**Drawout vacuum circuit breaker for existing 13.8 kV switchgear**

**Who and why**
- Plants with sound metal-clad cells but worn-out air-magnetic breakers. They want a vacuum breaker that rolls into the same cell, with no work on the cell.
- 150 a year; mid-priced.

**Ratings**
- 15 kV, 1200 A, 60 Hz, three poles; interrupts 37 kA within five cycles.
- Withstands 36 kV for a minute and 95 kV impulse; tested to IEEE C37.09.
- Indoor, still air; at most 300 W of heat at full current.

**Operation**
- 125 V DC battery; at most 10 A running in any control circuit. Must still trip at 70 V.
- Ready to close again within 15 s of a close.
- Can be charged, closed and opened by hand without control power.
- Trips even while closing.
- Contact wear can be read at service without special instruments.

**Safety in the cell**
- Cannot be raised or lowered while closed, and cannot close while moving.
- Springs, if any, are discharged as it is lowered.
- Earthed steel between operator and live parts.

**Size and mass**
- At most 500 kg and 1520 mm deep.

**What it must fit (mm, standing on the cell floor)**
- Six upward contacts: nose 38, neck 35; phases 254 apart, rows 217 apart, tips at 1394.
- Elevator: lifts under two ledges at height 950, 814 over both.
- Wheel track 646.
- Control coupler above: 16 pins of 8, pitch 18.5, rows 15.5 apart.
- Ground contact: takes a blade 6 thick, 38 engaged.
- Cell's auxiliary switch: pushed up 35 to 40 by a 38 mm head whose top rests at 1197; takes 100 N.
- Cell cams on both sides work 19 mm rollers that reach 430 from the centre. The right one moves its roller up to 17.5.

## Design

**What the cell leaves me**

The cell fixes the top, the sides and the floor. Current enters and leaves through two rows of contacts overhead, 217 mm apart, and everything else hangs below them. I am free to choose how the current gets down and back, what drives the contacts, and how the cell's cams reach that drive.

I split the machine in two. The "element" is a steel housing with the spring mechanism inside and three poles on its back wall. It can be built and adjusted on a bench. The adapter around it is a wheeled truck, side panels and a top pan with six bushings. One welded frame would have fewer joints, but the mechanism would then have to be set from inside a cage 1.1 m tall.

**Standing the interrupters up**

Each vacuum interrupter is 127 across and 218 long, or 308 over its stems. Laid front to back, it doesn't fit between conductors that drop 217 apart, and the bars would have to bend round it. Upright it fits. A copper bar drops from the front bushing to the fixed stem, and a riser behind the pole returns from the moving end to the rear bushing.

The contacts part by 12 mm. Driving them straight up from a shaft underneath would be simplest, but the stem ends only 310 above the truck's top face. The insulating rod (275) and its contact spring (119) already need 394. So the rods lie level, from the housing to a bell crank under each pole, with arms of 106 and 40.

Each rod pulls through a die spring of 44 N/mm. It is fitted 33 mm short of its free length and squeezed another 9 mm as the breaker closes: 42 x 44 = 1.85 kN. The crank multiplies that by 2.1 when closed, so the contacts are pressed with 3.9 kN. After 3 mm of erosion 3.2 mm of the squeeze remains, and about 3.1 kN. A T-shaped window beside the spring shows how much is left.

**Copper and air**

The thinnest conductor is the flexible leaf pack, 80 x 7 = 560 mm², which carries 2.1 A/mm² between its joints. The bars are 75 x 10. At an estimated 60 µΩ a pole the loss is 3 x 1200² x 60 µΩ = 260 W, which the open back and perforated floor let out. The deck has slots between the bushings of neighbouring phases, so that no steel ring closes round one phase's current. The disc springs round the fixed stems are non-magnetic for the same reason.

Width is tight. The widest live metal is a bolt head 66 from the pole's middle, so neighbouring phases are 254 - 132 = 122 apart, with a glass-polyester barrier between them. An outer pole is only 49 from the steel side panel, behind a 5 mm barrier held by nylon screws. The cell fixes both the pitch and the sides, but open air alone would want about 160 for 95 kV. So this stays open: the field across air and barrier has to be worked out, and the bolt heads capped with insulation if it is too high.

**Stored energy, not a solenoid**

I estimate 178 J for a close in 50 ms. A solenoid would draw 178 / 0.05 = 3.6 kW, or 28 A at 125 V before losses, and the limit is 10 A. So two extension springs store the energy, averaging about 1.5 kN each over 60 mm. Their 180 J barely covers my estimate, and the cell's switch takes 100 N x 37 mm = 3.7 J of it. The energy balance must be worked out before release, and stiffer springs fitted if it falls short. A 4 A gear motor charges them through an eccentric, pawls and a 76-tooth ratchet. A bar in a hand lever does the same.

The ratchet runs free on the cam shaft's drive plates and pushes them through a pin. When the springs let go, the cam shaft runs ahead and swings to rest; with a keyed ratchet, the holding pawl would catch the backswing. The price is that the wheel must first catch up: 38 idle strokes, then 38 loaded ones. At 380 rpm that is 12 s.

The cam turns one pole shaft for all three rods. Closed, that shaft holds 3 x 1.85 kN x 52 mm plus 1.2 kN x 52 mm from the opening spring, about 350 N·m. One cross pin through the 25 mm shaft would take 14 kN at each end, hammered at every operation, so the main lever has two keys. The other levers carry less and are pinned.

**Letting go at any moment**

A cam that pushed the pole shaft directly would hold the contacts closed for as long as it stood there. Instead its roller sits at the knee of two pairs of links, and one pair hangs on a trip latch. The latch's tail rests on a notched shaft. Turn that shaft and the linkage collapses, wherever the cam is. A bought damper then absorbs about 75 J over 24 of its 25 mm, and the lever's neck lands on a solid heel before the damper bottoms.

The right-hand roller turns the trip shaft, so a moving breaker is trip-free. When the breaker is closed, a dowel stands over a finger on the roller's shaft and blocks it. The left-hand roller lifts the close latch, which dumps the springs into a collapsed linkage.

**How it is made at 150 a year**

- Panels, plates and most levers are cut from sheet or plate, bent where needed and mostly zinc plated; no press tools pay here. The truck rails, 88 deep and only 50 wide, are roll formed.
- Bearing seats in the three mechanism plates are cut in one holding per plate, and shouldered pillars bring them into line.
- Cam, ratchet, pawls and latches are case-hardened 16MnCr5 with ground bores.
- The pole supports are sand-cast aluminium, with draft, then milled at their joints and fits.
- Bushings and standoffs are epoxy, cast round their metal inserts.
- Interrupters are brazed from alumina tubes, Kovar end cups and copper-chromium contacts.
- Motor, damper, needle bearings, switches, relay and contact springs are bought.

**Order of assembly**

Braze the interrupters and build the poles. Build the mechanism between its plates. Bolt the phase barriers and the poles behind the housing and the mechanism into it, shim behind the centre plate, then draw up the contact springs, set each pole and wire the mechanism. Bolt the element to the truck. Add sides, ground bar, side barriers, the shafts that the cell's cams turn, pan and deck, and tighten the bars to the bushings. Plunger, hood, control plug and cover come last.

Lifted, the breaker hangs from the pan by twelve M6 screws in its skirts and four at the corners; the twelve alone would carry 4.2 kN / 12 = 350 N each. Three counterweight plates, 30 kg on the tail, draw the centre of mass an estimated 40 to 50 mm back against the heavy front.

**Check against the brief**

- 37 kA in five cycles, 36 kV and 95 kV, C37.09: to be tested. The 49 mm side gap and the 3.1 kN on worn contacts are the first things to prove. Before that, the force that blows the contacts apart at the current's peak, about 2.6 x 37 = 96 kA, has to be calculated; if 3.1 kN doesn't hold it, the contact springs must be stiffer.
- 1200 A and 300 W: 260 W estimated; resistance and temperature rise to be tested.
- 10 A: met at nominal resistance; the motor is rated 4 A and needs about 5 A at the peak of the charge, and a coil circuit of 14.8 Ω draws 8.4 A, or 9.5 A from a battery on charge at 140 V. Tolerances for the resistor and the cold winding are still to be set, so that the two never fall below 14 Ω.
- Trip at 70 V: to be tested. The latch needs 112 N when greased but 178 N when dry. In a circuit of 17.6 Ω the coil would start with an estimated 180 N, only 2 N more than a dry latch needs. So a resistor of 8.2 Ω stands before the coil's 6.6 Ω, 14.8 Ω in all; less than 140 / 10 = 14 Ω is not allowed, because a battery on charge reaches 140 V. At 70 V the coil then gets 4.7 A. Between the estimates of 180 N at 4.0 A and 270 N at 7.1 A, that gives 180 + 90 x 0.7 / 3.1 = 200 N, or 22 N to spare on a dry latch. This is little and rests on estimates: the pull has to be measured before release, and the coil enlarged if a dry latch doesn't let go at 70 V with force to spare.
- Ready in 15 s: 12 s at the motor's rated speed; to be tested, since the peak of the charge slows it.
- Work by hand: provided, with a loose 10 x 20 mm charging bar, which is supplied with the breaker; a full charge after a close takes 76 strokes. The cam shaft takes up to 130 N·m, so the bar's length has yet to be chosen to suit a hand's pull.
- Trip while closing: provided by the linkage; speed to be tested.
- Wear readable: met. The window at each contact spring shows the remaining squeeze, and the stem of its T is 9 - 3.2 = 5.8 mm long, so that it ends at 3 mm of wear. Cut by the ratio of the crank's arms, 3 x 106 / 40 = 8 mm, it would mark the limit only at about 4 mm of wear, a millimetre late. A groove on each moving stem vanishes into its guide at 3 mm, but it lies deep inside the support.
- Interlocks and spring discharge: provided; to be tested in a cell.
- Earthed steel in front: met up to the deck, by the housing's back wall, and above it by the hood and the pan's front flange. The bushings above the deck and the open back rely on the cell; the buyer has still to confirm that its steel covers them.
- 500 kg: 430 kg estimated (truck 75, frame 115, bushings 85, poles 85, mechanism 70); to be weighed, with its balance on the elevator.
- 1520 deep: met, 1374 over the cover bolts.
- Cell interfaces: met on size, with contact tips at 1065 + 329 = 1394, ledges 2 x (377 + 30) = 814 over both, track 646 and rollers out to 430; the plunger rises 37, and 40 mm of ground blade stand free, only 2 more than the contact needs, so the fit is to be tested in a cell.
- Price: not costed.

The wheels have no brake, and the rails cover them to 12 mm above the floor. On a slope the breaker must be held by the two rubber chocks that come with it, one pushed into each rail's open end on the downhill side. Each is a wedge 160 long, 38 wide and 40 high at its thick end. It fits between the rail's walls, 42 apart, and under the tail pin, 45 above the floor, and its thick end stays out of the rail to be gripped. The model shows neither the chocks nor the charging bar.

design.py (build123d, millimetres) builds the pieces and their assembly, and ends with product, the parts list, where each made piece names the folder of its shop programs. Its other words: bodies: what moves as one, the first standing still; joins: how the copies of a body hold; joints: a tree, each at 0 in the pose drawn; stops: copies that meet at the end of a range; loops: pins that close a linkage; followers: pushed along until they touch; rolls: how it runs on the floor; springs: their two ends; order: each copy with the way it comes from, and how far; show: about six seconds of the product at work; along: threaded on before the wire is fixed; yearly: how many are made in a year; spec: the ratings, loads, sizes and flows of such a product; drives: what moves each axis; tools: tool points with their payload; harnesses: wires and cables with their ends, holds and runs, cut to length; fills: oil, gas, sand, potting or vacuum in a vessel, not drawn; tolerances: datums, sizes and fits that matter, by piece. Part 1 of 8:

FILE: design.py
"""15 kV, 1200 A, 37 kA vertical-lift drawout vacuum circuit breaker, drawn open with its closing springs discharged.
x runs to the right, y from the face of the front cover backward, z up from the floor."""
import math

from build123d import *


def polar(centre, radius, angle):
    return (centre[0] + radius * math.cos(math.radians(angle)), centre[1] + radius * math.sin(math.radians(angle)))


def bearing(a, b):
    return math.degrees(math.atan2(b[1] - a[1], b[0] - a[0]))


def swung(point, centre, angle):
    return polar(centre, math.dist(point[:2], centre), bearing(centre, point) + angle)


def knee(a, from_a, b, from_b, side):
    """Where two links from a and b meet; side 1 is to the left of the line from a to b."""
    span = math.dist(a, b)
    return polar(a, from_a, bearing(a, b) + side * math.degrees(math.acos((from_a**2 + span**2 - from_b**2) / (2 * from_a * span))))


def both(half, middle=0):
    return (middle - half, middle + half)


def run(start, length):
    return (start, start + length)


def mid(span):
    return (span[0] + span[1]) / 2


def size(span):
    return abs(span[1] - span[0])


def grid(us, vs):
    return [(u, v) for u in us for v in vs]


# ---------------------------------------------------------------- sizes

SIDES = (-1, 1)
POLE_PITCH = 254
POLES = (-POLE_PITCH, 0, POLE_PITCH)
PLAY = 0.5  # between neighbours on a shaft or pin
RUNNING, TIGHT = 0.06, 0.04  # off a shaft that turns; on one that is pressed in
REAMED_OVER, REAMED_UNDER = 0.03, 0.02  # holes in which ground stock turns, or is pressed
CLEAR = {3: 3.4, 4: 4.5, 5: 5.5, 6: 6.6, 8: 9, 10: 11, 12: 13.5, 16: 17.5}
PITCH = {3: 0.5, 4: 0.7, 5: 0.8, 6: 1, 8: 1.25, 10: 1.5, 12: 1.75, 16: 2}
FLANGE_BOLT = {6: (10, 6.6, 14.2, 1.1), 8: (13, 8.1, 18, 1.2), 10: (15, 9.2, 22.3, 1.5), 12: (16, 11.5, 26.6, 1.8), 16: (21, 14.4, 35, 2.4)}  # DIN 6921: flats, height, flange, rim
FLANGE_NUT = {6: (10, 6, 14.2, 1.1), 8: (13, 8, 17.9, 1.2), 10: (15, 10, 21.8, 1.5), 12: (18, 12, 26, 1.8)}  # DIN 6923
LOCK_NUT = {10: (16, 8.4), 12: (18, 10.8), 25: (30, 8)}  # flats, height: ISO 4032, and the damper's own
PAN_HEAD = {3: (5.6, 2.4), 4: (8, 3.1), 5: (9.5, 3.7), 6: (12, 4.6)}  # ISO 7045: across, high
CIRCLIP = {8: (0.8, 7.6, 3.2, 1.5), 12: (1, 11.5, 3.3, 1.8), 16: (1, 15.2, 3.7, 2.2), 20: (1.2, 19, 4, 2.6), 25: (1.2, 23.9, 4.4, 3)}  # DIN 471: thick, groove, lug, back
CONICAL = {5: (5.3, 11, 1.2), 10: (10.5, 23, 2.5), 12: (13, 29, 3), 16: (17, 39, 4)}  # DIN 6796, pressed flat: bore, across, thick
CUTTER_R, ROOT_R = 3.2, 0.5  # inside corners of levers; roots of hardened hubs and keyways
PIN_END = 3  # a pin beyond the face of its circlip
RELIEF_D, RELIEF_L = 9.4, 4  # behind an M12 thread

# Catalogue units
NEEDLE_BEARING_BORE = 25  # shaft diameter, inside the needles
NEEDLE_BEARING_OD = 32  # outside diameter, once pressed in
NEEDLE_BEARING_L = 20  # width
NEEDLE_BEARING_NEEDLE = 2.5  # needle diameter
NEEDLE_BEARING_N = 26  # needles
NEEDLE_BEARING_WALL = 1.0  # cup wall
TRIP_BEARING_BORE = 20  # shaft diameter, inside the needles
TRIP_BEARING_OD = 26  # outside diameter, once pressed in
TRIP_BEARING_L = 12  # width
TRIP_BEARING_NEEDLE = 2  # needle diameter
TRIP_BEARING_N = 26  # needles
TRIP_BEARING_WALL = 1.0  # cup wall
CUP_UNDER = 0.02  # a drawn cup takes its size from its seat, which is honed to N6 once the housing is pressed into its plate
CLINCH_HOLE, CLINCH_SHANK, CLINCH_BODY = 8.7, 0.9, (11, 4)  # self-clinching nut M6
DAMPER_D = 25  # body thread
DAMPER_PITCH = 1.5  # its pitch
DAMPER_L = 110  # body length
DAMPER_STROKE = 25  # stroke
DAMPER_ROD = 8  # rod diameter
DAMPER_CAP = 19  # button diameter
DAMPER_CH = 9  # button height
DISC_SPRING = (41, 80, 3)  # DIN 2093 B: bore, across, thick; 5.3 high when free
P_CLIP_D = 18  # diameter of the cable or bundle that it holds
P_CLIP_W = 12  # width of the band
P_CLIP_T = 1.4  # thickness of the band
P_CLIP_BEND = 1  # inner radius of the upper leg's bend
P_CLIP_HOLE = 5.3  # screw hole
P_CLIP_HX = 17.0  # from the cable's axis to the screw
P_CLIP_END = 23.0  # from the cable's axis to the legs' end
GREASE_NIPPLE_D = 6  # thread, major diameter
GREASE_NIPPLE_DEEP = 5.5  # length of the thread
GREASE_NIPPLE_AF = 7  # hexagon, across flats
GREASE_NIPPLE_BODY = 3  # height of the hexagon
GREASE_NIPPLE_ANGLE = 0  # the head's lean from the thread's axis
GREASE_NIPPLE_Z = 3  # height at which the head's axis leaves the thread's
GREASE_NIPPLE_OUT = 0  # along the head's axis to its foot
GREASE_NIPPLE_HEAD = 6.5  # diameter of the head's bead, which the coupler grips

# Truck
BASE = 100  # top of the rails
RAIL_X, RAIL_W, RAIL_T, RAIL_Y, RAIL_FOOT = 323, 50, 4, (8, 1366), 12
RAIL_HOLE_Y, RAIL_HOLE_D = 680, 22
WHEEL_D, WHEEL_W, WHEEL_YS, AXLE_D = 80, 40, (110, 1230), 16
TAIL_PIN, TAIL_PIN_D, TAIL_WASHERS, TAIL_WASHER_T = (1331, 55), 20, 8, 3
CROSS_YS, CROSS_W, CROSS_T, CROSS_TOP = (364, 888), 106, 6, 235
CROSS_RAIL_BOLTS, CROSS_SIDE_BOLTS = (15, 94), ((85, 130), (85, 200))  # from a cross member's front edge
SCREEN_X, SCREEN_Y, SCREEN_T, SCREEN_BOLT = 297.5, (296, 1046), 1.5, (261, 55)
SCREEN_HOLE, SCREEN_PITCH = 5, (10, 8.7)
SCREEN_ACROSS, SCREEN_FIELDS = 56, ((315, 6), (475, 48), (994, 6))  # holes in a row; each field's first row and its rows
WEIGHT_X, WEIGHT_Y, WEIGHT_T, WEIGHTS, WEIGHT_BOLT_YS = 339, (1037, 1354), 6, 3, (1054, 1337)
FOOT_T, FOOT_END, FOOT_TOP, FOOT_BOLT_YS = 5, 309, 152, (232, 286)
FOOT_WALL_BOLTS = grid((-216, -148, 148, 216), (130,))

# Frame
SIDE_X, SIDE_T, SIDE_LIP = 372, 3, 355
PAN_X, PAN_Y, PAN_TOP, PAN_T = 377, (370, 1010), 1059, 5
PAN_SKIRT, PAN_REAR, PAN_FRONT = 880, 1002, 940  # lower edges of the flanges
PAN_WINDOW_X, PAN_WINDOW_Y, PAN_NOTCH_Y, PAN_NOTCHES = 335, (606, 974), 520, ((-335, -185), (-98, 98), (185, 335))
SIDE_Y, SIDE_Z = (PAN_Y[0] + PAN_T, PAN_Y[1] - PAN_T), (BASE + CROSS_T, PAN_TOP - 2 * PAN_T - 1)
CORNER_SCREWS, SKIRT_SCREWS = grid(both(361), (1016,)), [(480, 1026), (735, 1026), (988, 1026), (420, 905), (690, 905), (900, 905)]
DECK_X, DECK_Y, DECK_T, DECK_SLOT = 364, (402, 1002), 6, 42
DECK = PAN_TOP + DECK_T
DECK_BOLTS = [(176 * i, mid(DECK_Y) + 143.5 * j) for i in range(-2, 3) for j in range(-2, 3) if 2 in (abs(i), abs(j))]
REAR_X, REAR_Z, REAR_T, REAR_LIP, REAR_SCREWS = 355, (907, 1037), 2, (300, 20), grid(both(327), (1016,))
LIFT_W, LIFT_Y, LIFT_Z = 30, (372, 880), (950, 965)
GUIDE_LUG_Y, GUIDE_LUG = (945, 992), [(0, 887), (7, 887), (7, 930, 10), (18, 941), (18, 957), (0, 957)]
STOP_LUG_Y, STOP_LUG_Z, STOP_LUG_W, STOP_LUG_T = (372, 442), (1015, 1062), 29, 4
CHEEK_X, CHEEK_Y, CHEEK_STEP = 362, (170, SIDE_Y[0]), 214  # closes the side in front of the side panel
SHOE_Y, SHOE_Z, SHOE_OUT, SHOE_T, SHOE_BEVEL = (895, 975), (390, 496), 20, 6, 1.5
SHOE_BLOCK_Y, SHOE_BLOCK_Z, SHOE_SEAT, SHOE_BOLTS = (845, 935), (395, 525), 10, [*grid([917.5], (435, 510)), (865, 435)]
GROUND_BAR_W, GROUND_BAR_T, GROUND_BAR_X, GROUND_BAR_JOG, GROUND_BOLT = 40, 5, 348.5, (510, 30), (320, FOOT_WALL_BOLTS[0][1])  # the jog's y and angle
CODE_Y, CODE_Z, CODE_OUT, CODE_T, CODE_BOLTS = (905, 1000), (85, 190), 9, 6, ((925, 130), (925, 170))
CODE_PIN, CODE_PIN_D, CODE_PIN_L = (982, 137), 12, 29
SIDE_BARRIER_X, SIDE_BARRIER_Y, BARRIER_Z, BARRIER_STEP = (341.5, 346.5), (280, 978), (125, 1000), (382, 850)
PANEL_BARRIER_SCREWS, CHEEK_BARRIER_SCREW = grid((412, 950), (960,)), (300, 165)  # nylon, and 150 or more from live metal
BARRIER_SCREWS, BARRIER_SCREW_L, BARRIER_SPACER_D = [*PANEL_BARRIER_SCREWS, CHEEK_BARRIER_SCREW], 30, 20
TOP_BARRIER_X, TOP_BARRIER_Y, TOP_BARRIER_NOTCH, TOP_BARRIER_BOLTS = 122, (130, 460), (14, 64), grid(both(95), (145, 178))  # between the plunger and the centre pole
PHASE_BARRIER_T, PHASE_BARRIER_Y, CLIP_ZS = 3, (204, 965), (290, 555)
CLIP_T, CLIP_W, CLIP_LEGS, CLIP_HOLES = 3, 30, (31, 38), (17.5, 26)

# Cover, hood and plug box
COVER_X, COVER_Z, COVER_T, COVER_DEEP, COVER_NOTCH = 376, (111, 842), 2.5, 23, (346, 161)
COVER_BOLT_X, COVER_INNER_X, COVER_BOLT_ZS = 332, 108, (146, 466, 732)
COVER_BOLTS = grid(both(COVER_BOLT_X), COVER_BOLT_ZS) + grid(both(COVER_INNER_X), COVER_BOLT_ZS[2:])
WINDOW, COUNTER_AT, POSITION_AT, CHARGED_AT = (36, 24), (-250, 385), (-250, 296), (15, 356)
SOCKET_SLOT, BUTTON_XS, BUTTON_Z, BUTTON_HOLE = ((38, 55), (391, 448)), (-134, -46), 150, 40
LABEL_X, LABEL_Z, LABEL_R, LABEL_T = (-299, 90), (118, 489), 28, 0.5
RATING_X, RATING_Z, NAME_PLATE_T = (-186, -49), (245, 331), 0.8
HOOD_X, HOOD_Y, HOOD_Z, HOOD_T = 364, (17, PAN_Y[0]), (COVER_Z[1], 954), 2
HOOD_SCREW, HOOD_CLIP_Y = (187, 927), 340
NAME_PLATE, UPRATE_PLATE = (both(99), (850, 924)), (both(47), (925, 948))
NAME_RIVETS, UPRATE_RIVETS = grid(both(94), (855, 919)), grid(both(42), (936.5,))
BOX_X, BOX_Y, BOX_Z, BOX_T = (-288, 184), (144, PAN_Y[0]), (976, 1052), 4
BOX_SIDE_T, BOX_RIM, BOX_SCREW = 5, 1, (200, 1036)
HANDLE_Z, HANDLE_SCREWS, HANDLE_SINK, HANDLE_TAB = 1013, (-160, -134, 134, 160), 13.44, (126, 172)
HANDLE_D, HANDLE_OUT, HANDLE_HEEL, HANDLE_RAKE, HANDLE_BEND = 12, 43, 102, 65, 14
HANDLE_TAB_T, HANDLE_TAB_W = 0.4 * HANDLE_D, 1.96 * HANDLE_D  # the rod's ends, hammered flat
PLUG_X, PLUG_Y, PLUG_Z, PLUG_HOLE = (-222, -86), (208, 288), (1070, 1105), 106
PLUG_AT = (mid(PLUG_X), mid(PLUG_Y))
PLUG_PITCH, PLUG_ROWS = (18.5, 15.5), ((1, 2), (0, 1, 2, 3), (0, 1, 2, 3), (0, 1, 2, 3), (0, 3))  # the cell's 16-way secondary coupler
PLUG_PINS = [(PLUG_AT[0] + PLUG_PITCH[0] * (i - 1.2 - row % 2 / 2), PLUG_AT[1] + PLUG_PITCH[1] * (row - 2)) for row, pins in enumerate(PLUG_ROWS) for i in pins]
PLUG_ANGLE_T, PLUG_ANGLE_FOOT, PLUG_ANGLE_W, PLUG_SHIM_T = 3, 47, 90, 6
PLUG_FOOT_BOLT, PLUG_SIDE_BOLT = (27, 26), (24, 1084)
WELD_HEAD = (18, 3.5)  # DIN 34817 M8: across, high; the plug's foot bolts are welded under the box
PLUNGER_Y, PLUNGER_D, PLUNGER_TOP, PLUNGER_HEAD_D, PLUNGER_HEAD_Z, PLUNGER_GUIDE_L = 300, 25, 1142, 38, (1158, 1197), 68
PLUNGER_STUD_L, PLUNGER_HEAD_HOLE = 36, 30

# Bushings; heights from the deck, but the tang's from the floor
BUSHING_YS = (595, 812)
BUSHINGS = grid(POLES, BUSHING_YS)
FLANGE_D, FLANGE_H, FLANGE_BOLTS = 170, 39, grid(both(46), both(46))
CONE_D, CONE_H, SHANK_D, SHANK_L = (95, 76), 267, (90, 76), 190
STUD_D, STUD_COLLAR, STUD_NECK, STUD_NOSE, STUD_TIP = 50, 289, 35, 38, 329  # the nose enters the cell's 1200 A tulip contact
TANG_T, TANG_Z, TANG_BOLT_Z = 18, (812, 862), 832
INSERT_D, STUD_KEYS = 15, (-60, 100)

# Poles; x from the pole's middle
BAR_W, BAR_T, BAR_TOP, BAR_BEND, CLAMP_W, CLAMP_T = 75, 10, 858, 12, 48, 6
RISER_Y, RISER_FOOT = BUSHING_YS[1] + TANG_T / 2, 425
SHIELD_W, SHIELD_Z, SHIELD_T, SHIELD_SCREWS = 127, (520, 828), 3, grid(both(26), (798,))
WALL_Y = (190, 196)  # the housing's back
WALL_HOLES, WALL_HOLE_D, WALL_SLOT, WALL_SLOT_W = ((-115, 245), (-95, 596), (178, 161)), 12, grid((-163,), (280, 296)), 7  # left open
STANDOFF_D, STANDOFF_ZS, STANDOFF_BOLT_X = 86, (420, 748), 20
SUPPORT_Y, SUPPORT_IN, SUPPORT_OUT, SUPPORT_T = (390, 625), 42, 52, 14
LOWER_TOP, UPPER_FOOT, RISER_PAD_Y, RISER_BOLTS = 470, 700, 574, grid(both(20), (600,))
TIE_T, TIE_Y, TIE_Z, TIE_BOLTS = 6, (543, 606), (400, 760), ((590, 424), (555, 445), (557, 688), (590, 722))
SUPPORT_CORNER, RECESS_IN, DRAFT, CAST_STOCK, UPPER_PARTING = 10.5, 3.5, 1.5, 2, UPPER_FOOT + 2
BOTTLE_Y, BOTTLE_Z, BOTTLE_D, ENVELOPE_L, ENVELOPE_WALL = 490, 583, 127, 92, 7  # the interrupter
SEAM_T, CUP_H, CUP_D, CUP_T, CUP_HOLE, CUP_BEND = 2, 16, 122, 1.5, 40, 3.5
BOTTLE_END = SEAM_T / 2 + ENVELOPE_L + CUP_H
SHIELD_MANDREL, SHIELD_BEND = [(42, -61), (47, -61), (47, -50), (52, -38), (52, 0), (BOTTLE_D / 2, 0)], 2  # the inside of half a centre shield
GAP, CONTACT_D, CONTACT_T, CONTACT_SLOTS, STEM_D, STEM_SPIGOT = 12, 80, 12, 4, 32, (20, 4)
BELLOWS_D, BELLOWS_L, EROSION = (42, 56), 68, 3
MOVING_FLATS, FIXED_FLATS, STEM_PLAY, GUIDE_NOSE, STEM_PROUD = (27, 7), (36, 10.5), 0.2, 24, 4  # across each stem's flats, and the corners of the hole that keeps it from turning
TERMINAL_FOOT = UPPER_FOOT + SUPPORT_T + STEM_PROUD
CRANK_PIVOT, CRANK_SHORT, CRANK_LONG, CRANK_LEAN, CRANK_X = (530, 384), 40, 106, 251.5, (35, 41)
LOWER_FOOT, UPPER_TOP, UPPER_EAR = CRANK_PIVOT[1] - 18, STANDOFF_ZS[1] + STANDOFF_D / 2, TIE_BOLTS[2][1] - 12
LOWER_SIDE = [(SUPPORT_Y[0], LOWER_TOP), (SUPPORT_Y[1], LOWER_TOP), (SUPPORT_Y[1] - 2, 405, 10), (560, LOWER_FOOT, 20), (SUPPORT_Y[0], LOWER_FOOT)]
UPPER_SIDE = [(SUPPORT_Y[0], UPPER_PARTING), (TIE_Y[0] - 2, UPPER_PARTING, 4), (TIE_Y[0], UPPER_EAR, 8), (SUPPORT_Y[1] - 1, UPPER_EAR, 20),
              (SUPPORT_Y[1], UPPER_PARTING), (SUPPORT_Y[1] - 2, TIE_Z[1], 20), (SUPPORT_Y[0], UPPER_TOP)]
EAR_GAP, STEM_BOSS_D = [(-SUPPORT_IN - 1, UPPER_EAR), (-SUPPORT_IN, UPPER_PARTING, 4), (SUPPORT_IN, UPPER_PARTING, 4), (SUPPORT_IN + 1, UPPER_EAR)], 64
YOKE = (BOTTLE_Y, CRANK_PIVOT[1] - GAP / 2)
CRANK_SWING = 2 * math.degrees(math.atan(GAP / 2 / CRANK_SHORT))
TRUNNION, TRUNNION_T = polar(CRANK_PIVOT, CRANK_LONG, CRANK_LEAN), 24
LEAF_W, LEAF_T, LEAF_BOLTS = 80, 7, grid(both(20), (732,))
LEAF_PATH = [(462, 403), (615, 403), (660, 352), (700, RISER_FOOT - LEAF_T), (752, RISER_FOOT - LEAF_T)]
STEM_FOOT, YOKE_FACES, YOKE_STUD_L, YOKE_STUD_IN = LEAF_PATH[0][1] + LEAF_T, both(TRUNNION_T / 2, YOKE[1]), 90, 28
MOVING_FLATS_L = BOTTLE_Z - BOTTLE_END + GUIDE_NOSE + GAP / 2 - STEM_FOOT  # their shoulders stay clear of the guide when the stem overshoots
WIPE_SPRING, WIPE_ROD_D, WIPE_SEAT_T, WIPE_THREAD_L, SETTING_THREAD = (16.8, 30.7, 119), 16, 4, 46, (-30, 16)
WIPE_COLLAR = (24, 8, 21)  # across, long, over its spanner flats
INDICATOR_T, INDICATOR_W, INDICATOR_OFF, INDICATOR_CUT = 1.5, 26, 21, (5, 16, 4)  # the T's stem, its bar and the bar's height

# Housing and mechanism
HOUSING_X, HOUSING_T, HOUSING_LIP, HOUSING_TOP = 346, 4, 318, 836
FLOOR_T, FLOOR_FRONT, FLOOR_BOLT_YS = 5, 22, (45, 172)
PLATE_T, PLATE_X, CENTRE_PLATE_X, PLATE_Z, PLATE_FLANGE = 6, 160, -85, (112, 826), 45  # x of the faces that look at the linkage
CENTRE_FLANGE_Z, CENTRE_BOLTS, PLATE_SHIM_T, PLATE_SHIM_W = (262, 580), grid((-115,), (275, 389, 425, 558)), 1, 30
PLATE_BOLTS = grid(both(190), (178, 389, 425, 700)) + CENTRE_BOLTS
# Distance pillars square the three plates to each other, and their spigots bring the bearings into line: span along x, places
FRAME_PILLARS = {"Short pillar": ((-PLATE_X, CENTRE_PLATE_X - PLATE_T), [(92, 126), (145, 322), (145, 470), (35, 455)]),
                 "Long pillar": (both(PLATE_X), [(64, 126), (58, 508), (135, 765)])}
PILLAR_SPIGOT, PILLAR_TAPPED, PILLAR_NOTCH = (12, 5), 26, (77, 140)  # the lowest long pillar passes the centre plate in the notch
COVER_BRACKET_BOLTS = grid((30, 52), COVER_BOLT_ZS[2:])
BEARING_FACES = ((-PLATE_X, -1), (CENTRE_PLATE_X, -1), (PLATE_X, 1))
SHAFT_D, BEARING_D, BEARING_L, BEARING_SEAT, PIN_D = NEEDLE_BEARING_BORE, NEEDLE_BEARING_OD, NEEDLE_BEARING_L, 42, 12
CAM_AXIS, POLE_AXIS, LATCH_AXIS, TRIP_AXIS = (95, 418), (152, 235), (66, 275), (56, 193)
MOTOR_AXIS, ROCKER_AXIS, INTERLOCK_AXIS, SWITCH_AXIS, SPRING_BAR = (84, 585), (200, 885), (150, 805), (165, 600), (95, 759)
LEVER_R, LEVER_T, HUB_R, MAIN_ANGLE, ROD_ANGLE, FLAG_ANGLE = 55, 15, 25, 160, 70, 138
OUTBOARD = PLATE_X + BEARING_L + PLAY
LINKAGE_X, LINK_T, MAIN_LINK, BANANA_LINK, ROLLER_R = -56, 5, 124, 107, 14
ROLLER_BUSH_D, GREASE_WAY_D, NIPPLE_HOLE = 16, 3, 9
LINKAGE_W = LEVER_T + 4 * (LINK_T + PLAY)
CAM_R, CAM_RUN_UP, CAM_RISE, CAM_HUB_L = 72, 2, 108, 18  # the crest comes 62 degrees before dead centre, so the cam swings to rest on its round back
CAM_FOOT, CAM_RAMP = 0.3, 50  # the flank starts with this share of its slope and steepens over this angle, so it always presses the roller the way that the linkage collapses
MAIN_HUB_R, MAIN_KEY_L, SET_SCREW_X, SET_SCREW_L, LINK_SPACER_D = 22, 36, 7, 8, 16
LATCH_SHAFT_D, LATCH_SLEEVE_D, TRIP_SEAT = TRIP_BEARING_BORE, 25, 32
END_PLAY, THRUST_RING_D, SHIM_RING = 0.2, 40, (28, 1)  # the pole shaft is located at its left bearing, and the trip shaft beside its notch, between shim rings DIN 988
LATCH_ARM, LATCH_ANGLE, TRIP_TILT, TRIP_FLAT = 65, 134, 12, 1.5
LATCH_RIM_T, LATCH_RIM_OVER, LATCH_POST, LATCH_ANCHOR = 6.5, 3, (56, 228), (100, 178)
LATCH_STOP, STOP_ROD, DOWEL_D = polar(LATCH_AXIS, 33, 200), (80, 166), 8
LATCH_BUFFER_D, LATCH_RESET, LEVER_BUFFER_D, LEVER_OVERRUN = 22, 0.3, 43, 3  # rubber takes the blows of the trip latch and of the levers that the coils throw
PILLAR_D, PILLAR_THREAD_L, PILLAR_HOLE = 20, 21, 12.2
DOWEL_SEAT = DOWEL_D - REAMED_UNDER
CLOSE_LATCH_X, OPEN_LEVER_X, BUTTON_SWING, BUTTON_Y, BUTTON_D = (-131, -121), (-33, -25), 6, 4, 50
TRIP_LEVER_XS, TRIP_LEVER_T, TRIP_ARM, TRIP_PADDLE = (-24.5, 144.5), 12, 30, (12, 188)
STOP_ARM_X, STOP_ARM_R, STOP_ARM_STEP, STOP_ARM_TIP_T, STOP_ROLLER_D, STOP_STUD_D = -120.5, 45, 33, 9, 16, 6
CLOSE_HORN, BLOCKING_PIN_L, BLOCKING_PIN_OUT, CLOSED_STOP_L = [(80, 260), (92.3, 220, 10), (95, 208), (80, 208)], 20, 9, 28
BLOCKING_X, BLOCKING_LAG, BLOCKING_EAR, LIFTING_R = (-118, -106), 32, (34, -55), 32  # the blocking lever may lag this far behind the pole shaft; its spring's radius and angle
OPEN_WEB = [(80, 262), (125, 205), (80, 205)]
THROW, THROW_ANGLE, CLOSING_SPRING_X, CRANK_PIN_D, CRANK_BOSS_R = 30, 82, 227, 20, 17  # charged, the cranks stand 8 degrees past dead centre
HOOK_SEAT_D, SPRING_BAR_D, SPRING_BAR_FLATS, CRANK_BUSH_L, NUT_FLAT = 26, 32, (28, 8), 16, 2
JACK_TRAVEL, JACK_SEAT, JACK_SCREW_L = 40, (10.5, 8), 90  # let down by its jack screws, the spring bar takes the closing springs slack
JACK_FOOT = SPRING_BAR[1] - JACK_TRAVEL - SPRING_BAR_D / 2 - JACK_SEAT[1]
OPENING_LEVER_X, OPENING_ANGLE, OPENING_ANCHOR, OPENING_SPRING_X, SPRING_STUD_D = 75, 175, (28, 530), 115, 14  # the spring pulls with 635 N open and 1200 N closed
EYE_BOLT, EYE_OUT = (10, 110, 20, 12), 38  # DIN 444: thread and hole, length, across the eye, thick; set to give the opening speed
DAMPER_AT, DAMPER_TRAVEL, DAMPER_BLOCK, DAMPER_NECK = (-145.5, 101), DAMPER_STROKE - 1, (32, (85, 172), 36), 22  # an opening brings 75 J
DAMPER_LEVER_X, DAMPER_HEEL = DAMPER_AT[0] - LEVER_T / 2, (37, 28)  # the open stop's span along the lever's neck
RATCHET_X, RATCHET_R, RATCHET_DEPTH, TEETH, KEY = (58.5, 75.5), 65, 4, 76, (8, 7, 25)
DRIVE_X, DRIVE_PLATE_T, DRIVE_HUB_D, DRIVE_BOSS_R, DRIVE_PIN_R, DRIVE_OVER = (54, 80), 4, 40, 22, 48, 0.5
TOOTH, TOOTH_ROOT, KEYWAY_TOP, KEYWAY_FLOOR = 360 / TEETH, 1.05, SHAFT_D / 2 + 3.3, SHAFT_D / 2 - 4
PAWL_R, PAWL_REACH, PAWL_EAR_R, PAWL_T, PAWL_PIN_D, CLIP_RELIEF = 78, 23, 94, 11, 12, 26
PAWL_BOSS_R, PAWL_WALL, HOLDING_PAWL_X = 10.5, 12, 59
DRIVE_PAWL_ANGLE = 98
# The holding pawl keeps the wheel a little ahead of where the driving pawls begin their stroke, so that these drop behind the next tooth.
PAWL_LEAD, HOLDING_LIFT = 1.3, 4.6
HOLDING_PAWL_ANGLE = DRIVE_PAWL_ANGLE - 28 * TOOTH - PAWL_LEAD
TOOTH_ANGLES, LAST_TOOTH = [DRIVE_PAWL_ANGLE - PAWL_REACH - 0.5 + k * TOOTH for k in range(TEETH)], TEETH // 2 - 2  # the tooth that carries the cranks over dead centre
HAND_LEVER_X, SOCKET_ANGLE, SOCKET_R, SOCKET_H, HAND_STROKE = (38.5, 53.5), 169, 90, 32, 8
HAND_PAWL_ANGLE, HAND_LIFT = DRIVE_PAWL_ANGLE - HAND_STROKE, 1.9  # with the bar pressed down, the hand pawl stands where the motor's pawl begins its stroke
SOCKET = (10.5, 20.5, 35)  # for a charging bar of 10 x 20 round-edged flat: wide, high, deep
OSCILLATOR_X, ECCENTRIC_E, ECCENTRIC_R, SMALL_HUB_R = run(DRIVE_X[1] + PLAY, PAWL_WALL), 11, 26, 14
ECCENTRIC_X, ECCENTRIC_HUB_L = run(OSCILLATOR_X[0] - 1, 10), 13
MOTOR_BRACKET_X, MOTOR_SHAFT_D, MOTOR_BOLTS = (47.5, 53.5), 12, [polar(MOTOR_AXIS, 36, a) for a in (0, 120, 240)]
MOTOR_BRACKET_BOLTS = grid((78,), (385, 520, 610))
COIL_Y, COIL_Z, COIL_W, COIL_T, COIL_NOSE, COIL_SCREW_X, COIL_SCREW_Z = 146, (106, 185), 60, 5, 20, 18, 162
ARMATURE_D, ARMATURE_L, CORE_L, CORE_SEAT, CORE_HEAD = 24, 42, 35, 25, (27, 2)
POLE_CONE = (10.5, 4, 10)  # the plunger's nose and its seat in the core: radius at the root and at the tip, height
PUSH_PIN_D, PUSH_PIN_SEAT, PUSH_PIN_IN, PUSH_PIN_HEAD = 6, 5, 10, (14, 8)
BOBBIN_D, BOBBIN_L, BOBBIN_CHEEK, BOBBIN_BEVEL, WINDING_D = 74, size(COIL_Z) - 2 * COIL_T - PLAY, 2, (3, 1.1), (28, 72)
# The loaded trip latch takes 112 N at a friction of 0.15, and 178 N at 0.25; it lets go after 9 of the 11.5 degrees that the coil turns the trip shaft.
# A coil's stroke begins with at least 270 N at 125 V, and with about 200 N at the lowest tripping voltage, 70 V.
WINDING_TURNS, WINDING_WIRE, COIL_AMPS = 1530, 0.9, 8.4  # 6.6 ohms of thick wire behind 8.2 ohms of resistor, in place of 14.8 ohms of thin wire
COIL_XS, LEVER_FOOT = (CLOSE_LATCH_X[1], mid(OPEN_LEVER_X)), COIL_Z[1] + CORE_HEAD[1] + PUSH_PIN_HEAD[1]
COIL_NOTCH = (COIL_Y - BOBBIN_D / 2 - 2, LEVER_FOOT + 6)  # in the centre plate; the close coil is changed through it
ROCKER_R, INTERLOCK_D, ROCKER_ANGLE, ROCKER_BRACKET_XS, PLUNGER_LEVER_X, FLAT_LINK_T = 100, 16, 169.5, (19, 275.5), 282, 6
ROCKER_BOLTS = grid((25,), (140, 175))
INTERLOCK_ARM, INTERLOCK_TRAVEL, INTERLOCK_X, INTERLOCK_ROLLER_D, INTERLOCK_TIP = 82, 17.5, (367, 375), 19, 430
TRIP_LINK_X, TRIP_LINK_Y, LOCK_FINGER_X, LOCK_FINGER, LOCK_GAP = (-12, -6), 24, 305, (52, 8), 2
DISCHARGE_AXIS, DISCHARGE_R, DISCHARGE_X = (104, 170), 30, -PLATE_X - PLATE_T - PLAY - LEVER_T
FLAG_T, FLAG_OUT, FLAG_STUD_D, POSITION_PIVOT, CHARGED_PIVOT, FLAG_FACES = 2, 13.5, 8, (72, POSITION_AT[1]), (165, CHARGED_AT[1]), (7, 5)
FLAG_CAM_X, FLAG_CAM_R, FLAG_CAM_E, FLAG_LABEL = (142.5, 159.5), 32, 8, (40, 28)
FLAG_TIP_R, FLAG_TIP_ANGLE, FLAG_DROP = 1.5, 65, 175  # the spring flag's finger leaves the cam's step after this much charging, 3 degrees past dead centre
FLAG_ELBOW, FLAG_STOP = (158, 440), (40, 371)
NOSE_W, NOSE_R, NOSE_RISE = 11, 6, 3.5
FLAG_LEVER_X = -PLATE_X - PLATE_T - FLAG_OUT - FLAG_T - PLAY - LEVER_T
AUX_SWITCH_X, AUX_SWITCH_W, AUX_SCREW_XS = (216, 290), 50, (230, 276)
COUNTER_SIZE, COUNTER_Y, COUNTER_FOOT = (50, 36), (6, 34), 338.5
SWITCH_BODY, SWITCH_HOLES, SWITCH_PLUNGER, SWITCH_TRAVEL, SWITCH_PRESS = (27.8, 15.9, 10.3), ((-11.1, 5.15), (11.1, -5.15)), (6.3, 10.75), 2.2, 1.8  # size V3
SWITCH_SPACER = (3.2, 6, 15)  # bore, across, length
SWITCH_FLOAT_D, NUT_PLATE_W, NUT_PLATE_T = 5, 8, 4  # each switch is set by shifting its M3 screws in oversize holes
POST_D, POST_NECK, SHORT_SPRING, LONG_SPRING = 5, 2.5, 40, 76

# Wiring
GROMMET, HOOD_WIRE_HOLE, TOP_WIRE_HOLE, HARNESS_CLIP = (28, 35, 40, 2), PLUG_AT, (-312, 164), (-324, 750)  # the grommet's bore, hole, flange, lip
TERMINAL_BLOCK, TERMINAL_WAYS, TERMINAL_PITCH, TERMINAL_ROW, TERMINAL_BLOCKS = (28, 8, 16), 8, 11, 6, grid((-252,), (645, 520))
TERMINAL_PLACES = [TERMINAL_PITCH * (k - (TERMINAL_WAYS - 1) / 2) for k in range(TERMINAL_WAYS)]
TERMINAL_FIXING = TERMINAL_PLACES[-1] + TERMINAL_PITCH
PLATE_WIRE_HOLE, COIL_RUN_X, SWITCH_RUN_X, TIE_MOUNT_H, EARTH_SCREW = (150, 660), -74, 150, 5, (-20, 705)
TRUNK_TIES, DROP_TIES = grid((-95, 15, 95), PLATE_WIRE_HOLE[1:]) + [(280, 690)], grid([COIL_RUN_X], (540, 435, 330, 220)) + grid([SWITCH_RUN_X], (535, 405, 270))
PLATE_TIE, SIDE_TIE, CRANK_TIES, TIE_HOLE = (150, 595), (128, 690), grid((158,), (495, 400)), 5
EARTH_WASHER = (5.3, 10, 0.6)  # DIN 6798 A, pressed flat: bore, across, thick
RELAY_AT, RELAY_SIZE, RELAY_FLANGE = (62, 725), (36, 48), (31.75, 2)
RELAY_TABS = [*grid(both(11), (-10,)), *grid((0,), (-4, 4, 12))]  # coil, then common, make and break
RELAY_SCREWS = grid(RELAY_AT[:1], both(RELAY_FLANGE[0], RELAY_AT[1]))
RESISTORS, RESISTOR_BODY, RESISTOR_FOOT, RESISTOR_HOLE, RESISTOR_L = grid((-36, 0), (555,)), (14.2, 49.1, 14.8), (28, 9.4, 2.5), (10.7, 19.85), 72
RESISTOR_SCREWS = [(x + s * RESISTOR_HOLE[0], z + s * RESISTOR_HOLE[1]) for x, z in RESISTORS for s in SIDES]
AUX_TERMINALS, AUX_TERMINAL_H = grid([AUX_SWITCH_X[0] + 13 + 16 * k for k in range(4)], both(10, SWITCH_AXIS[0])), AUX_SWITCH_W / 2 + 4


# The linkage. Angles about x count from +y toward +z; the cam shaft turns the negative way.
def main_pin(turn):
    return polar(POLE_AXIS, LEVER_R, MAIN_ANGLE + turn)


def latched_roller(turn):
    return knee(LATCHED_PIN, BANANA_LINK, main_pin(turn), MAIN_LINK, 1)


def falling_roller(turn, lift=0.0):
    return knee(CAM_AXIS, CAM_R + ROLLER_R + lift, main_pin(turn), MAIN_LINK, 1)


def latch_pin(roller):
    return knee(LATCH_AXIS, LATCH_ARM, roller, BANANA_LINK, 1)


def tripped(point):
    """A point of the latched trip latch, where it lies in the open breaker."""
    return (*swung(point, LATCH_AXIS, -LATCH_SWING), *point[2:])


def cam_lift(angle):
    """How far the cam has turned the pole shaft: gently at first, evenly until the contacts meet, then slowing to rest through the wipe."""
    if angle < CAM_TOUCH:
        ramp = min(angle - CAM_RUN_UP, CAM_RAMP)
        return CAM_SLOPE * (angle - CAM_RUN_UP - (1 - CAM_FOOT) * ramp * (1 - ramp / CAM_RAMP / 2))
    return STROKE - (STROKE - TOUCH) * ((CAM_CREST - angle) / (CAM_CREST - CAM_TOUCH)) ** 2


def pawl_ear(angle, lift=0):
    return polar(polar(CAM_AXIS, PAWL_R, angle), PAWL_EAR_R - PAWL_R, angle + lift)


def pawl_anchor(angle, lift=0):
    return knee(CAM_AXIS, PAWL_EAR_R + 4, pawl_ear(angle, lift), SHORT_SPRING, -1)


def discharge_angle(turn, gap=0.0):
    """The way of the discharge lever whose dowel lies under the foot of the close latch."""
    down = 270 + turn
    short = LATCH_AXIS[1] - LEVER_FOOT + DOWEL_D / 2 + gap - math.dist(LATCH_AXIS, DISCHARGE_AXIS) * math.cos(math.radians(bearing(LATCH_AXIS, DISCHARGE_AXIS) - down))
    return down + math.degrees(math.acos(short / DISCHARGE_R)) - 360


LATCHED_PIN = polar(LATCH_AXIS, LATCH_ARM, LATCH_ANGLE)
CLOSED_ROLLER = knee(LATCHED_PIN, BANANA_LINK, CAM_AXIS, CAM_R + ROLLER_R, -1)
STROKE = (bearing(POLE_AXIS, knee(CLOSED_ROLLER, MAIN_LINK, POLE_AXIS, LEVER_R, -1)) - MAIN_ANGLE) % 360
MAIN_PIN, ROLLER = main_pin(0), falling_roller(0)
LATCH_PIN = latch_pin(ROLLER)
LATCH_SWING = LATCH_ANGLE - bearing(LATCH_AXIS, LATCH_PIN)
ROD_PIN = polar(POLE_AXIS, LEVER_R, ROD_ANGLE)
ROD_WAY, ROD_REACH, ROD_L = bearing(ROD_PIN, TRUNNION), math.dist(ROD_PIN, TRUNNION), 275
WIPE_SEAT = ROD_REACH + TRUNNION_T / 2 + WIPE_SPRING[2]
CLOSED_TRUNNION = swung(TRUNNION, CRANK_PIVOT, -CRANK_SWING)
TOUCH = bearing(POLE_AXIS, knee(POLE_AXIS, LEVER_R, CLOSED_TRUNNION, ROD_REACH, 1)) - ROD_ANGLE  # the contacts meet
CAM_SLOPE, CAM_CREST = (2 * STROKE - TOUCH) / (CAM_RISE - (1 - CAM_FOOT) * CAM_RAMP / 2), CAM_RUN_UP + CAM_RISE
CAM_TOUCH = CAM_CREST - 2 * (STROKE - TOUCH) / CAM_SLOPE
WIPE = math.dist(swung(ROD_PIN, POLE_AXIS, STROKE), CLOSED_TRUNNION) - ROD_REACH
HOOK_R = math.sqrt(math.dist(CAM_AXIS, LATCH_AXIS) ** 2 - STOP_ARM_R**2)
CHARGED_ROLLER = knee(LATCH_AXIS, HOOK_R, CAM_AXIS, STOP_ARM_R, 1)
HOOK_WAY, HOOK_LIP = bearing(LATCH_AXIS, CHARGED_ROLLER), HOOK_R + STOP_ROLLER_D / 2 + 0.05
LATCH_TIP = (TRIP_AXIS[0] + LATCH_SHAFT_D / 2, TRIP_AXIS[1] - 1)
LATCH_RIM_R = math.dist(LATCH_AXIS, LATCH_TIP)
TRIP_HELD = bearing(TRIP_AXIS, knee(TRIP_AXIS, LATCH_SHAFT_D / 2, LATCH_AXIS, LATCH_RIM_R + 0.02, -1)) - TRIP_TILT + math.degrees(math.asin(2 * TRIP_FLAT / LATCH_SHAFT_D))  # by the rim
STOP_ANGLE = bearing(CHARGED_ROLLER, CAM_AXIS)
CRANK_PIN = polar(CAM_AXIS, THROW, THROW_ANGLE)
DRIVE_PIN, RAMP_FOOT = polar(CAM_AXIS, DRIVE_PIN_R, 270), RATCHET_R - RATCHET_DEPTH - DRIVE_OVER
DRIVE_FLANK = TOOTH_ANGLES[LAST_TOOTH] - math.degrees(math.acos(DRIVE_BOSS_R / RAMP_FOOT))
FREE_RUN = DRIVE_FLANK + math.degrees(math.acos((DRIVE_BOSS_R + DOWEL_D / 2) / DRIVE_PIN_R)) + 90  # of the cam shaft, ahead of the ratchet wheel
OPENING_PIN = polar(POLE_AXIS, LEVER_R, OPENING_ANGLE)
OPENING_WAY = bearing(OPENING_PIN, OPENING_ANCHOR)
OPENING_EYE = polar(OPENING_ANCHOR, -EYE_OUT, OPENING_WAY)
OPENING_HOOK = polar(OPENING_EYE, -EYE_BOLT[2] / 2 - 1.2, OPENING_WAY)
BOSS_R = 13
OPEN_STOP_Z = MAIN_PIN[1] + BOSS_R
DAMPER_NOSE = OPEN_STOP_Z + DAMPER_CH + 3 + DAMPER_STROKE
DAMPER_BOLTS, DAMPER_DOWELS = ([(y, OPEN_STOP_Z + z) for y, z in pair] for pair in (((128, 26), (156, 9)), ((124, 9), (164, 27))))
CLOSED_STOP = polar(main_pin(STROKE), BOSS_R + LATCH_BUFFER_D / 2 + LATCH_RESET, 270)  # the cam sets the stroke; a rubber buffer takes only the overrun
ROCKER_PIN, PLUNGER_PIN = polar(ROCKER_AXIS, ROCKER_R, ROCKER_ANGLE), polar(ROCKER_AXIS, -ROCKER_R, ROCKER_ANGLE)
PLUNGER_LINK_X = run(PLUNGER_LEVER_X + LEVER_T + PLAY, FLAT_LINK_T)
PLUNGER_RISE = ROCKER_PIN[1] - knee(main_pin(STROKE), math.dist(MAIN_PIN, ROCKER_PIN), ROCKER_AXIS, ROCKER_R, 1)[1]
LINK_DROP = MAIN_PIN[1] - main_pin(STROKE)[1]
SWITCH_PIN, LOCK_PIN = (101, SWITCH_AXIS[1] + LINK_DROP / 2), (101, INTERLOCK_AXIS[1] + LOCK_FINGER[1] + LOCK_GAP + DOWEL_D / 2 + LINK_DROP)
INTERLOCK_SWING = math.degrees(math.asin(INTERLOCK_TRAVEL / INTERLOCK_ARM))
INTERLOCK_ANGLE = 180 + INTERLOCK_SWING / 2
TRIP_LINK_PIN = polar(INTERLOCK_AXIS, ROCKER_R, INTERLOCK_ANGLE)
TRIP_LINK_LIFT = 2 * (INTERLOCK_AXIS[1] - TRIP_LINK_PIN[1])
DISCHARGE_ANGLE = discharge_angle(0, PLAY)
DISCHARGE_SWING, DISCHARGE_DOWEL = discharge_angle(BUTTON_SWING) - DISCHARGE_ANGLE, polar(DISCHARGE_AXIS, DISCHARGE_R, DISCHARGE_ANGLE)
LIFT_PIN, PUSH_PIN = (TRIP_LINK_Y, 175), (TRIP_AXIS[0] - 10, TRIP_AXIS[1] + TRIP_ARM)
FLAG_PIN, FLAG_STEP = polar(POLE_AXIS, LEVER_R, FLAG_ANGLE), FLAG_TIP_ANGLE + FLAG_DROP
FLAG_CAM, FLAG_TIP = polar(CAM_AXIS, -FLAG_CAM_E, FLAG_STEP), polar(CAM_AXIS, FLAG_CAM_R + FLAG_TIP_R + 0.02, FLAG_TIP_ANGLE)  # the centres of the cam's ramp and of the finger's tip
COIL_STROKE = (COIL_Y - PUSH_PIN_HEAD[0] / 2 - LATCH_AXIS[0]) * math.tan(math.radians(BUTTON_SWING)) - (LATCH_AXIS[1] - LEVER_FOOT) * (1 / math.cos(math.radians(BUTTON_SWING)) - 1)
ARMATURE_TOP = COIL_Z[1] - CORE_L - COIL_STROKE
SWITCH_TIPS = ((CAM_AXIS[0], CAM_AXIS[1] + FLAG_CAM_R + NOSE_RISE), (2 * TRIP_AXIS[0] - TRIP_PADDLE[0] - 3, TRIP_PADDLE[1] + 8))  # motor cutoff and latch check, pressed
SWITCHES = [(y - SWITCH_PLUNGER[0], z + SWITCH_PLUNGER[1] - SWITCH_PRESS) for y, z in SWITCH_TIPS]
SWITCH_SCREWS = [(y + u, z - v) for y, z in SWITCHES for u, v in SWITCH_HOLES]
POSITION_X, POSITION_ARM, FINGER_ANGLE = HOUSING_X - HOUSING_T - SWITCH_BODY[2], 62, 240  # only while the interlock is at rest does its finger press the position switch
POSITION_TIP = polar(polar(INTERLOCK_AXIS, POSITION_ARM, FINGER_ANGLE), DOWEL_D / 2, FINGER_ANGLE + 90)
POSITION_SWITCH = polar(polar(POSITION_TIP, -SWITCH_PLUNGER[0], FINGER_ANGLE), SWITCH_PLUNGER[1] - SWITCH_PRESS, FINGER_ANGLE + 90)
POSITION_SCREWS = [polar(polar(POSITION_SWITCH, u, FINGER_ANGLE), v, FINGER_ANGLE - 90) for u, v in SWITCH_HOLES]
CHARGED_X, CHARGED_PIN = PLATE_X + PLATE_T + SWITCH_SPACER[2], swung(CRANK_PIN, CAM_AXIS, 180)  # the charged right crank presses the switch in the close circuit
CHARGED_SWITCH = (CHARGED_PIN[0] - SWITCH_PLUNGER[0], CHARGED_PIN[1] - CRANK_BOSS_R - SWITCH_PLUNGER[1] + SWITCH_PRESS)
CHARGED_SCREWS = [(CHARGED_SWITCH[0] + u, CHARGED_SWITCH[1] + v) for u, v in SWITCH_HOLES]
DROPPED_TIP = knee(CHARGED_PIVOT, math.dist(CHARGED_PIVOT, FLAG_TIP), swung(FLAG_CAM, CAM_AXIS, 180), FLAG_CAM_R - FLAG_CAM_E + FLAG_TIP_R, -1)
FLAG_SWINGS = (bearing(POSITION_PIVOT, FLAG_PIN) - bearing(POSITION_PIVOT, swung(FLAG_PIN, POLE_AXIS, STROKE)),
               bearing(CHARGED_PIVOT, FLAG_TIP) - bearing(CHARGED_PIVOT, DROPPED_TIP))
FLAGS = list(zip((POSITION_AT[0], CHARGED_AT[0]), FLAG_FACES, (POSITION_PIVOT, CHARGED_PIVOT), FLAG_SWINGS))
PAWLS = ((DRIVE_X[0], HAND_PAWL_ANGLE), (DRIVE_X[1] - PAWL_T, DRIVE_PAWL_ANGLE), (HOLDING_PAWL_X, HOLDING_PAWL_ANGLE))  # hand, motor, holding
HOLDING_PIVOT, PAWL_STUD_GRIP = polar(CAM_AXIS, PAWL_R, HOLDING_PAWL_ANGLE), HOLDING_PAWL_X + PAWL_T + 0.2 - MOTOR_BRACKET_X[1]
CRANK_BUSH = both(CRANK_BUSH_L / 2 + 0.2, CLOSING_SPRING_X - OUTBOARD - LEVER_T)  # its room on the crank pin
PAWL_LIFTS = (HAND_LIFT, 0, HOLDING_LIFT)

# Small springs: name, x of the spring, and at each end the copy that carries its post, the place, the post's way and length
HAND_EAR, DRIVE_EAR, HOLDING_EAR = pawl_ear(HAND_PAWL_ANGLE, HAND_LIFT), pawl_ear(DRIVE_PAWL_ANGLE), pawl_ear(HOLDING_PAWL_ANGLE, HOLDING_LIFT)
TRIP_POST, CLOSE_POST, HAND_POST, OSCILLATOR_POST, RETURN_POST_Z = polar(TRIP_AXIS, 20, 90), (50, 334), (94, 472), (107, 535), 552
BLOCKING_POST = polar(POLE_AXIS, BLOCKING_EAR[0], MAIN_ANGLE + BLOCKING_EAR[1])

SMALL_SPRINGS = [
    ("Pawl spring-1", 34, ("Pawl-1", HAND_EAR, -1, 30), ("Hand lever-1", pawl_anchor(HAND_PAWL_ANGLE, HAND_LIFT), -1, 16)),
    ("Pawl spring-2", 98, ("Pawl-2", DRIVE_EAR, 1, 30), ("Oscillator-1", pawl_anchor(DRIVE_PAWL_ANGLE), 1, 16)),
    ("Pawl spring-3", 75, ("Pawl-3", HOLDING_EAR, 1, 16), ("Motor bracket-1", pawl_anchor(HOLDING_PAWL_ANGLE, HOLDING_LIFT), 1, 30)),
    ("Trip spring-1", 139, ("Trip lever-2", swung(TRIP_POST, TRIP_AXIS, TRIP_HELD), -1, 16), ("Right mechanism plate-1", polar(TRIP_POST, SHORT_SPRING, 145), -1, 30)),
    ("Reset spring-1", -112, ("Close latch-1", CLOSE_POST, 1, 25), ("Centre mechanism plate-1", polar(CLOSE_POST, LONG_SPRING, 0), -1, 30)),
    ("Reset spring-2", 33, ("Hand lever-1", HAND_POST, -1, 16), ("Motor bracket-1", polar(HAND_POST, LONG_SPRING, 12), -1, 25)),
    ("Reset spring-3", 75, ("Oscillator-1", OSCILLATOR_POST, -1, 16), ("Motor bracket-1", polar(OSCILLATOR_POST, LONG_SPRING, 178), 1, 30)),
    ("Latch spring-1", -72, ("Trip latch-1", tripped(LATCH_POST), -1, 25), ("Centre mechanism plate-1", LATCH_ANCHOR, 1, 25)),
    ("Reset spring-4", 21, ("Trip link-1", (TRIP_LINK_Y, RETURN_POST_Z + LONG_SPRING), 1, 35), ("Motor bracket-1", (TRIP_LINK_Y, RETURN_POST_Z), -1, 35)),
    ("Blocking spring-1", -98.5, ("Blocking lever-1", BLOCKING_POST, 1, 16), ("Centre mechanism plate-1", polar(BLOCKING_POST, LONG_SPRING, 194), -1, 16)),
]
POSTS = [(x, *end) for _, x, *ends in SMALL_SPRINGS for end in ends]
# Extension springs: wire, outside diameter, the pins' diameter, coils, free length over the hooks
COILS = {"Closing spring": (9, 56, HOOK_SEAT_D, 25, 326), "Opening spring": (7, 48, SPRING_STUD_D, 23, 236),
         "Pawl spring": (0.6, 6, 3, 36, 32), "Trip spring": (1, 8, 3, 20, 34), "Reset spring": (1, 8, 3, 48, 62), "Latch spring": (1.8, 16, 3, 19, 60),
         "Blocking spring": (1, 10, 3, 32, 50)}
HOOKED = [(name, x, a[:2], b[:2]) for name, x, a, b in SMALL_SPRINGS] + [
    ("Closing spring-1", -CLOSING_SPRING_X, ("Crank bush-1", CRANK_PIN), ("Spring bar-1", SPRING_BAR)),
    ("Closing spring-2", CLOSING_SPRING_X, ("Crank bush-2", CRANK_PIN), ("Spring bar-1", SPRING_BAR)),
    ("Opening spring-1", OPENING_SPRING_X, ("Spring stud-1", OPENING_PIN), ("Eye bolt-1", OPENING_HOOK))]

# Levers: x of the left face, angle
POLE_LEVERS = [(x - LEVER_T / 2, ROD_ANGLE) for x in POLES] + [(FLAG_LEVER_X, FLAG_ANGLE), (OPENING_LEVER_X, OPENING_ANGLE), (PLUNGER_LEVER_X, MAIN_ANGLE)]
MAIN_KEYS = (MAIN_ANGLE - 90, MAIN_ANGLE + 90)  # the keyways lie where the pole shaft is least bent
SPRING_CRANKS = [(-OUTBOARD - LEVER_T, THROW_ANGLE), (OUTBOARD, THROW_ANGLE)]
ROCKER_ARMS = [(FLAT_LINK_T / 2 + PLAY, ROCKER_AXIS, ROCKER_ANGLE - 180), (PLUNGER_LEVER_X, ROCKER_AXIS, ROCKER_ANGLE), (TRIP_LINK_X[1] + PLAY, INTERLOCK_AXIS, INTERLOCK_ANGLE)]
# The arms that the cell works, for the trip-free interlock and the spring discharge: side, axis, angle
CELL_ARMS = [(1, INTERLOCK_AXIS, 90), (-1, DISCHARGE_AXIS, -DISCHARGE_SWING / 2)]
# Spring pins through hubs: x, axis, angle
POLE_SHAFT_PINS = [(x + LEVER_T / 2, POLE_AXIS, a + 90) for x, a in POLE_LEVERS + [(DAMPER_LEVER_X, MAIN_ANGLE)]]
CAM_HUB_PIN = (LINKAGE_X + (LEVER_T + CAM_HUB_L) / 2, CAM_AXIS, 180)
CAM_SHAFT_PINS = [(x + LEVER_T / 2, CAM_AXIS, a + 90) for x, a in SPRING_CRANKS + [(STOP_ARM_X, STOP_ANGLE)]] + [CAM_HUB_PIN]
ROCKER_PINS = [(x + LEVER_T / 2, axis, (a + 90) % 180) for x, axis, a in ROCKER_ARMS]
TRIP_PINS = [(x + TRIP_LEVER_T / 2, TRIP_AXIS, a) for x, a in zip(TRIP_LEVER_XS, both(-50, 270))]
LOCK_FINGER_PIN = (LOCK_FINGER_X + LEVER_T / 2, INTERLOCK_AXIS, 270)
ECCENTRIC_PIN, FLAG_CAM_PIN, DISCHARGE_PIN = (ECCENTRIC_X[0] - ECCENTRIC_HUB_L / 2, MOTOR_AXIS, 90), (FLAG_CAM_X[1] - NOSE_W / 2, CAM_AXIS, 180), (DISCHARGE_X + LEVER_T / 2, DISCHARGE_AXIS, DISCHARGE_ANGLE + 90)
# Sleeves and rings on the shafts: the span of each along x
LATCH_SLEEVES = {"Left latch sleeve": (-PLATE_X, CLOSE_LATCH_X[0] - PLAY), "Middle latch sleeve": (CLOSE_LATCH_X[1] + END_PLAY, CENTRE_PLATE_X - PLATE_T),
                 "Right latch sleeve": (CENTRE_PLATE_X, LINKAGE_X - LEVER_T / 2 - END_PLAY)}
THRUST_RINGS = {"Outer thrust ring": (FLAG_LEVER_X + LEVER_T, -PLATE_X - BEARING_L - END_PLAY), "Inner thrust ring": (END_PLAY - PLATE_X, DAMPER_LEVER_X)}
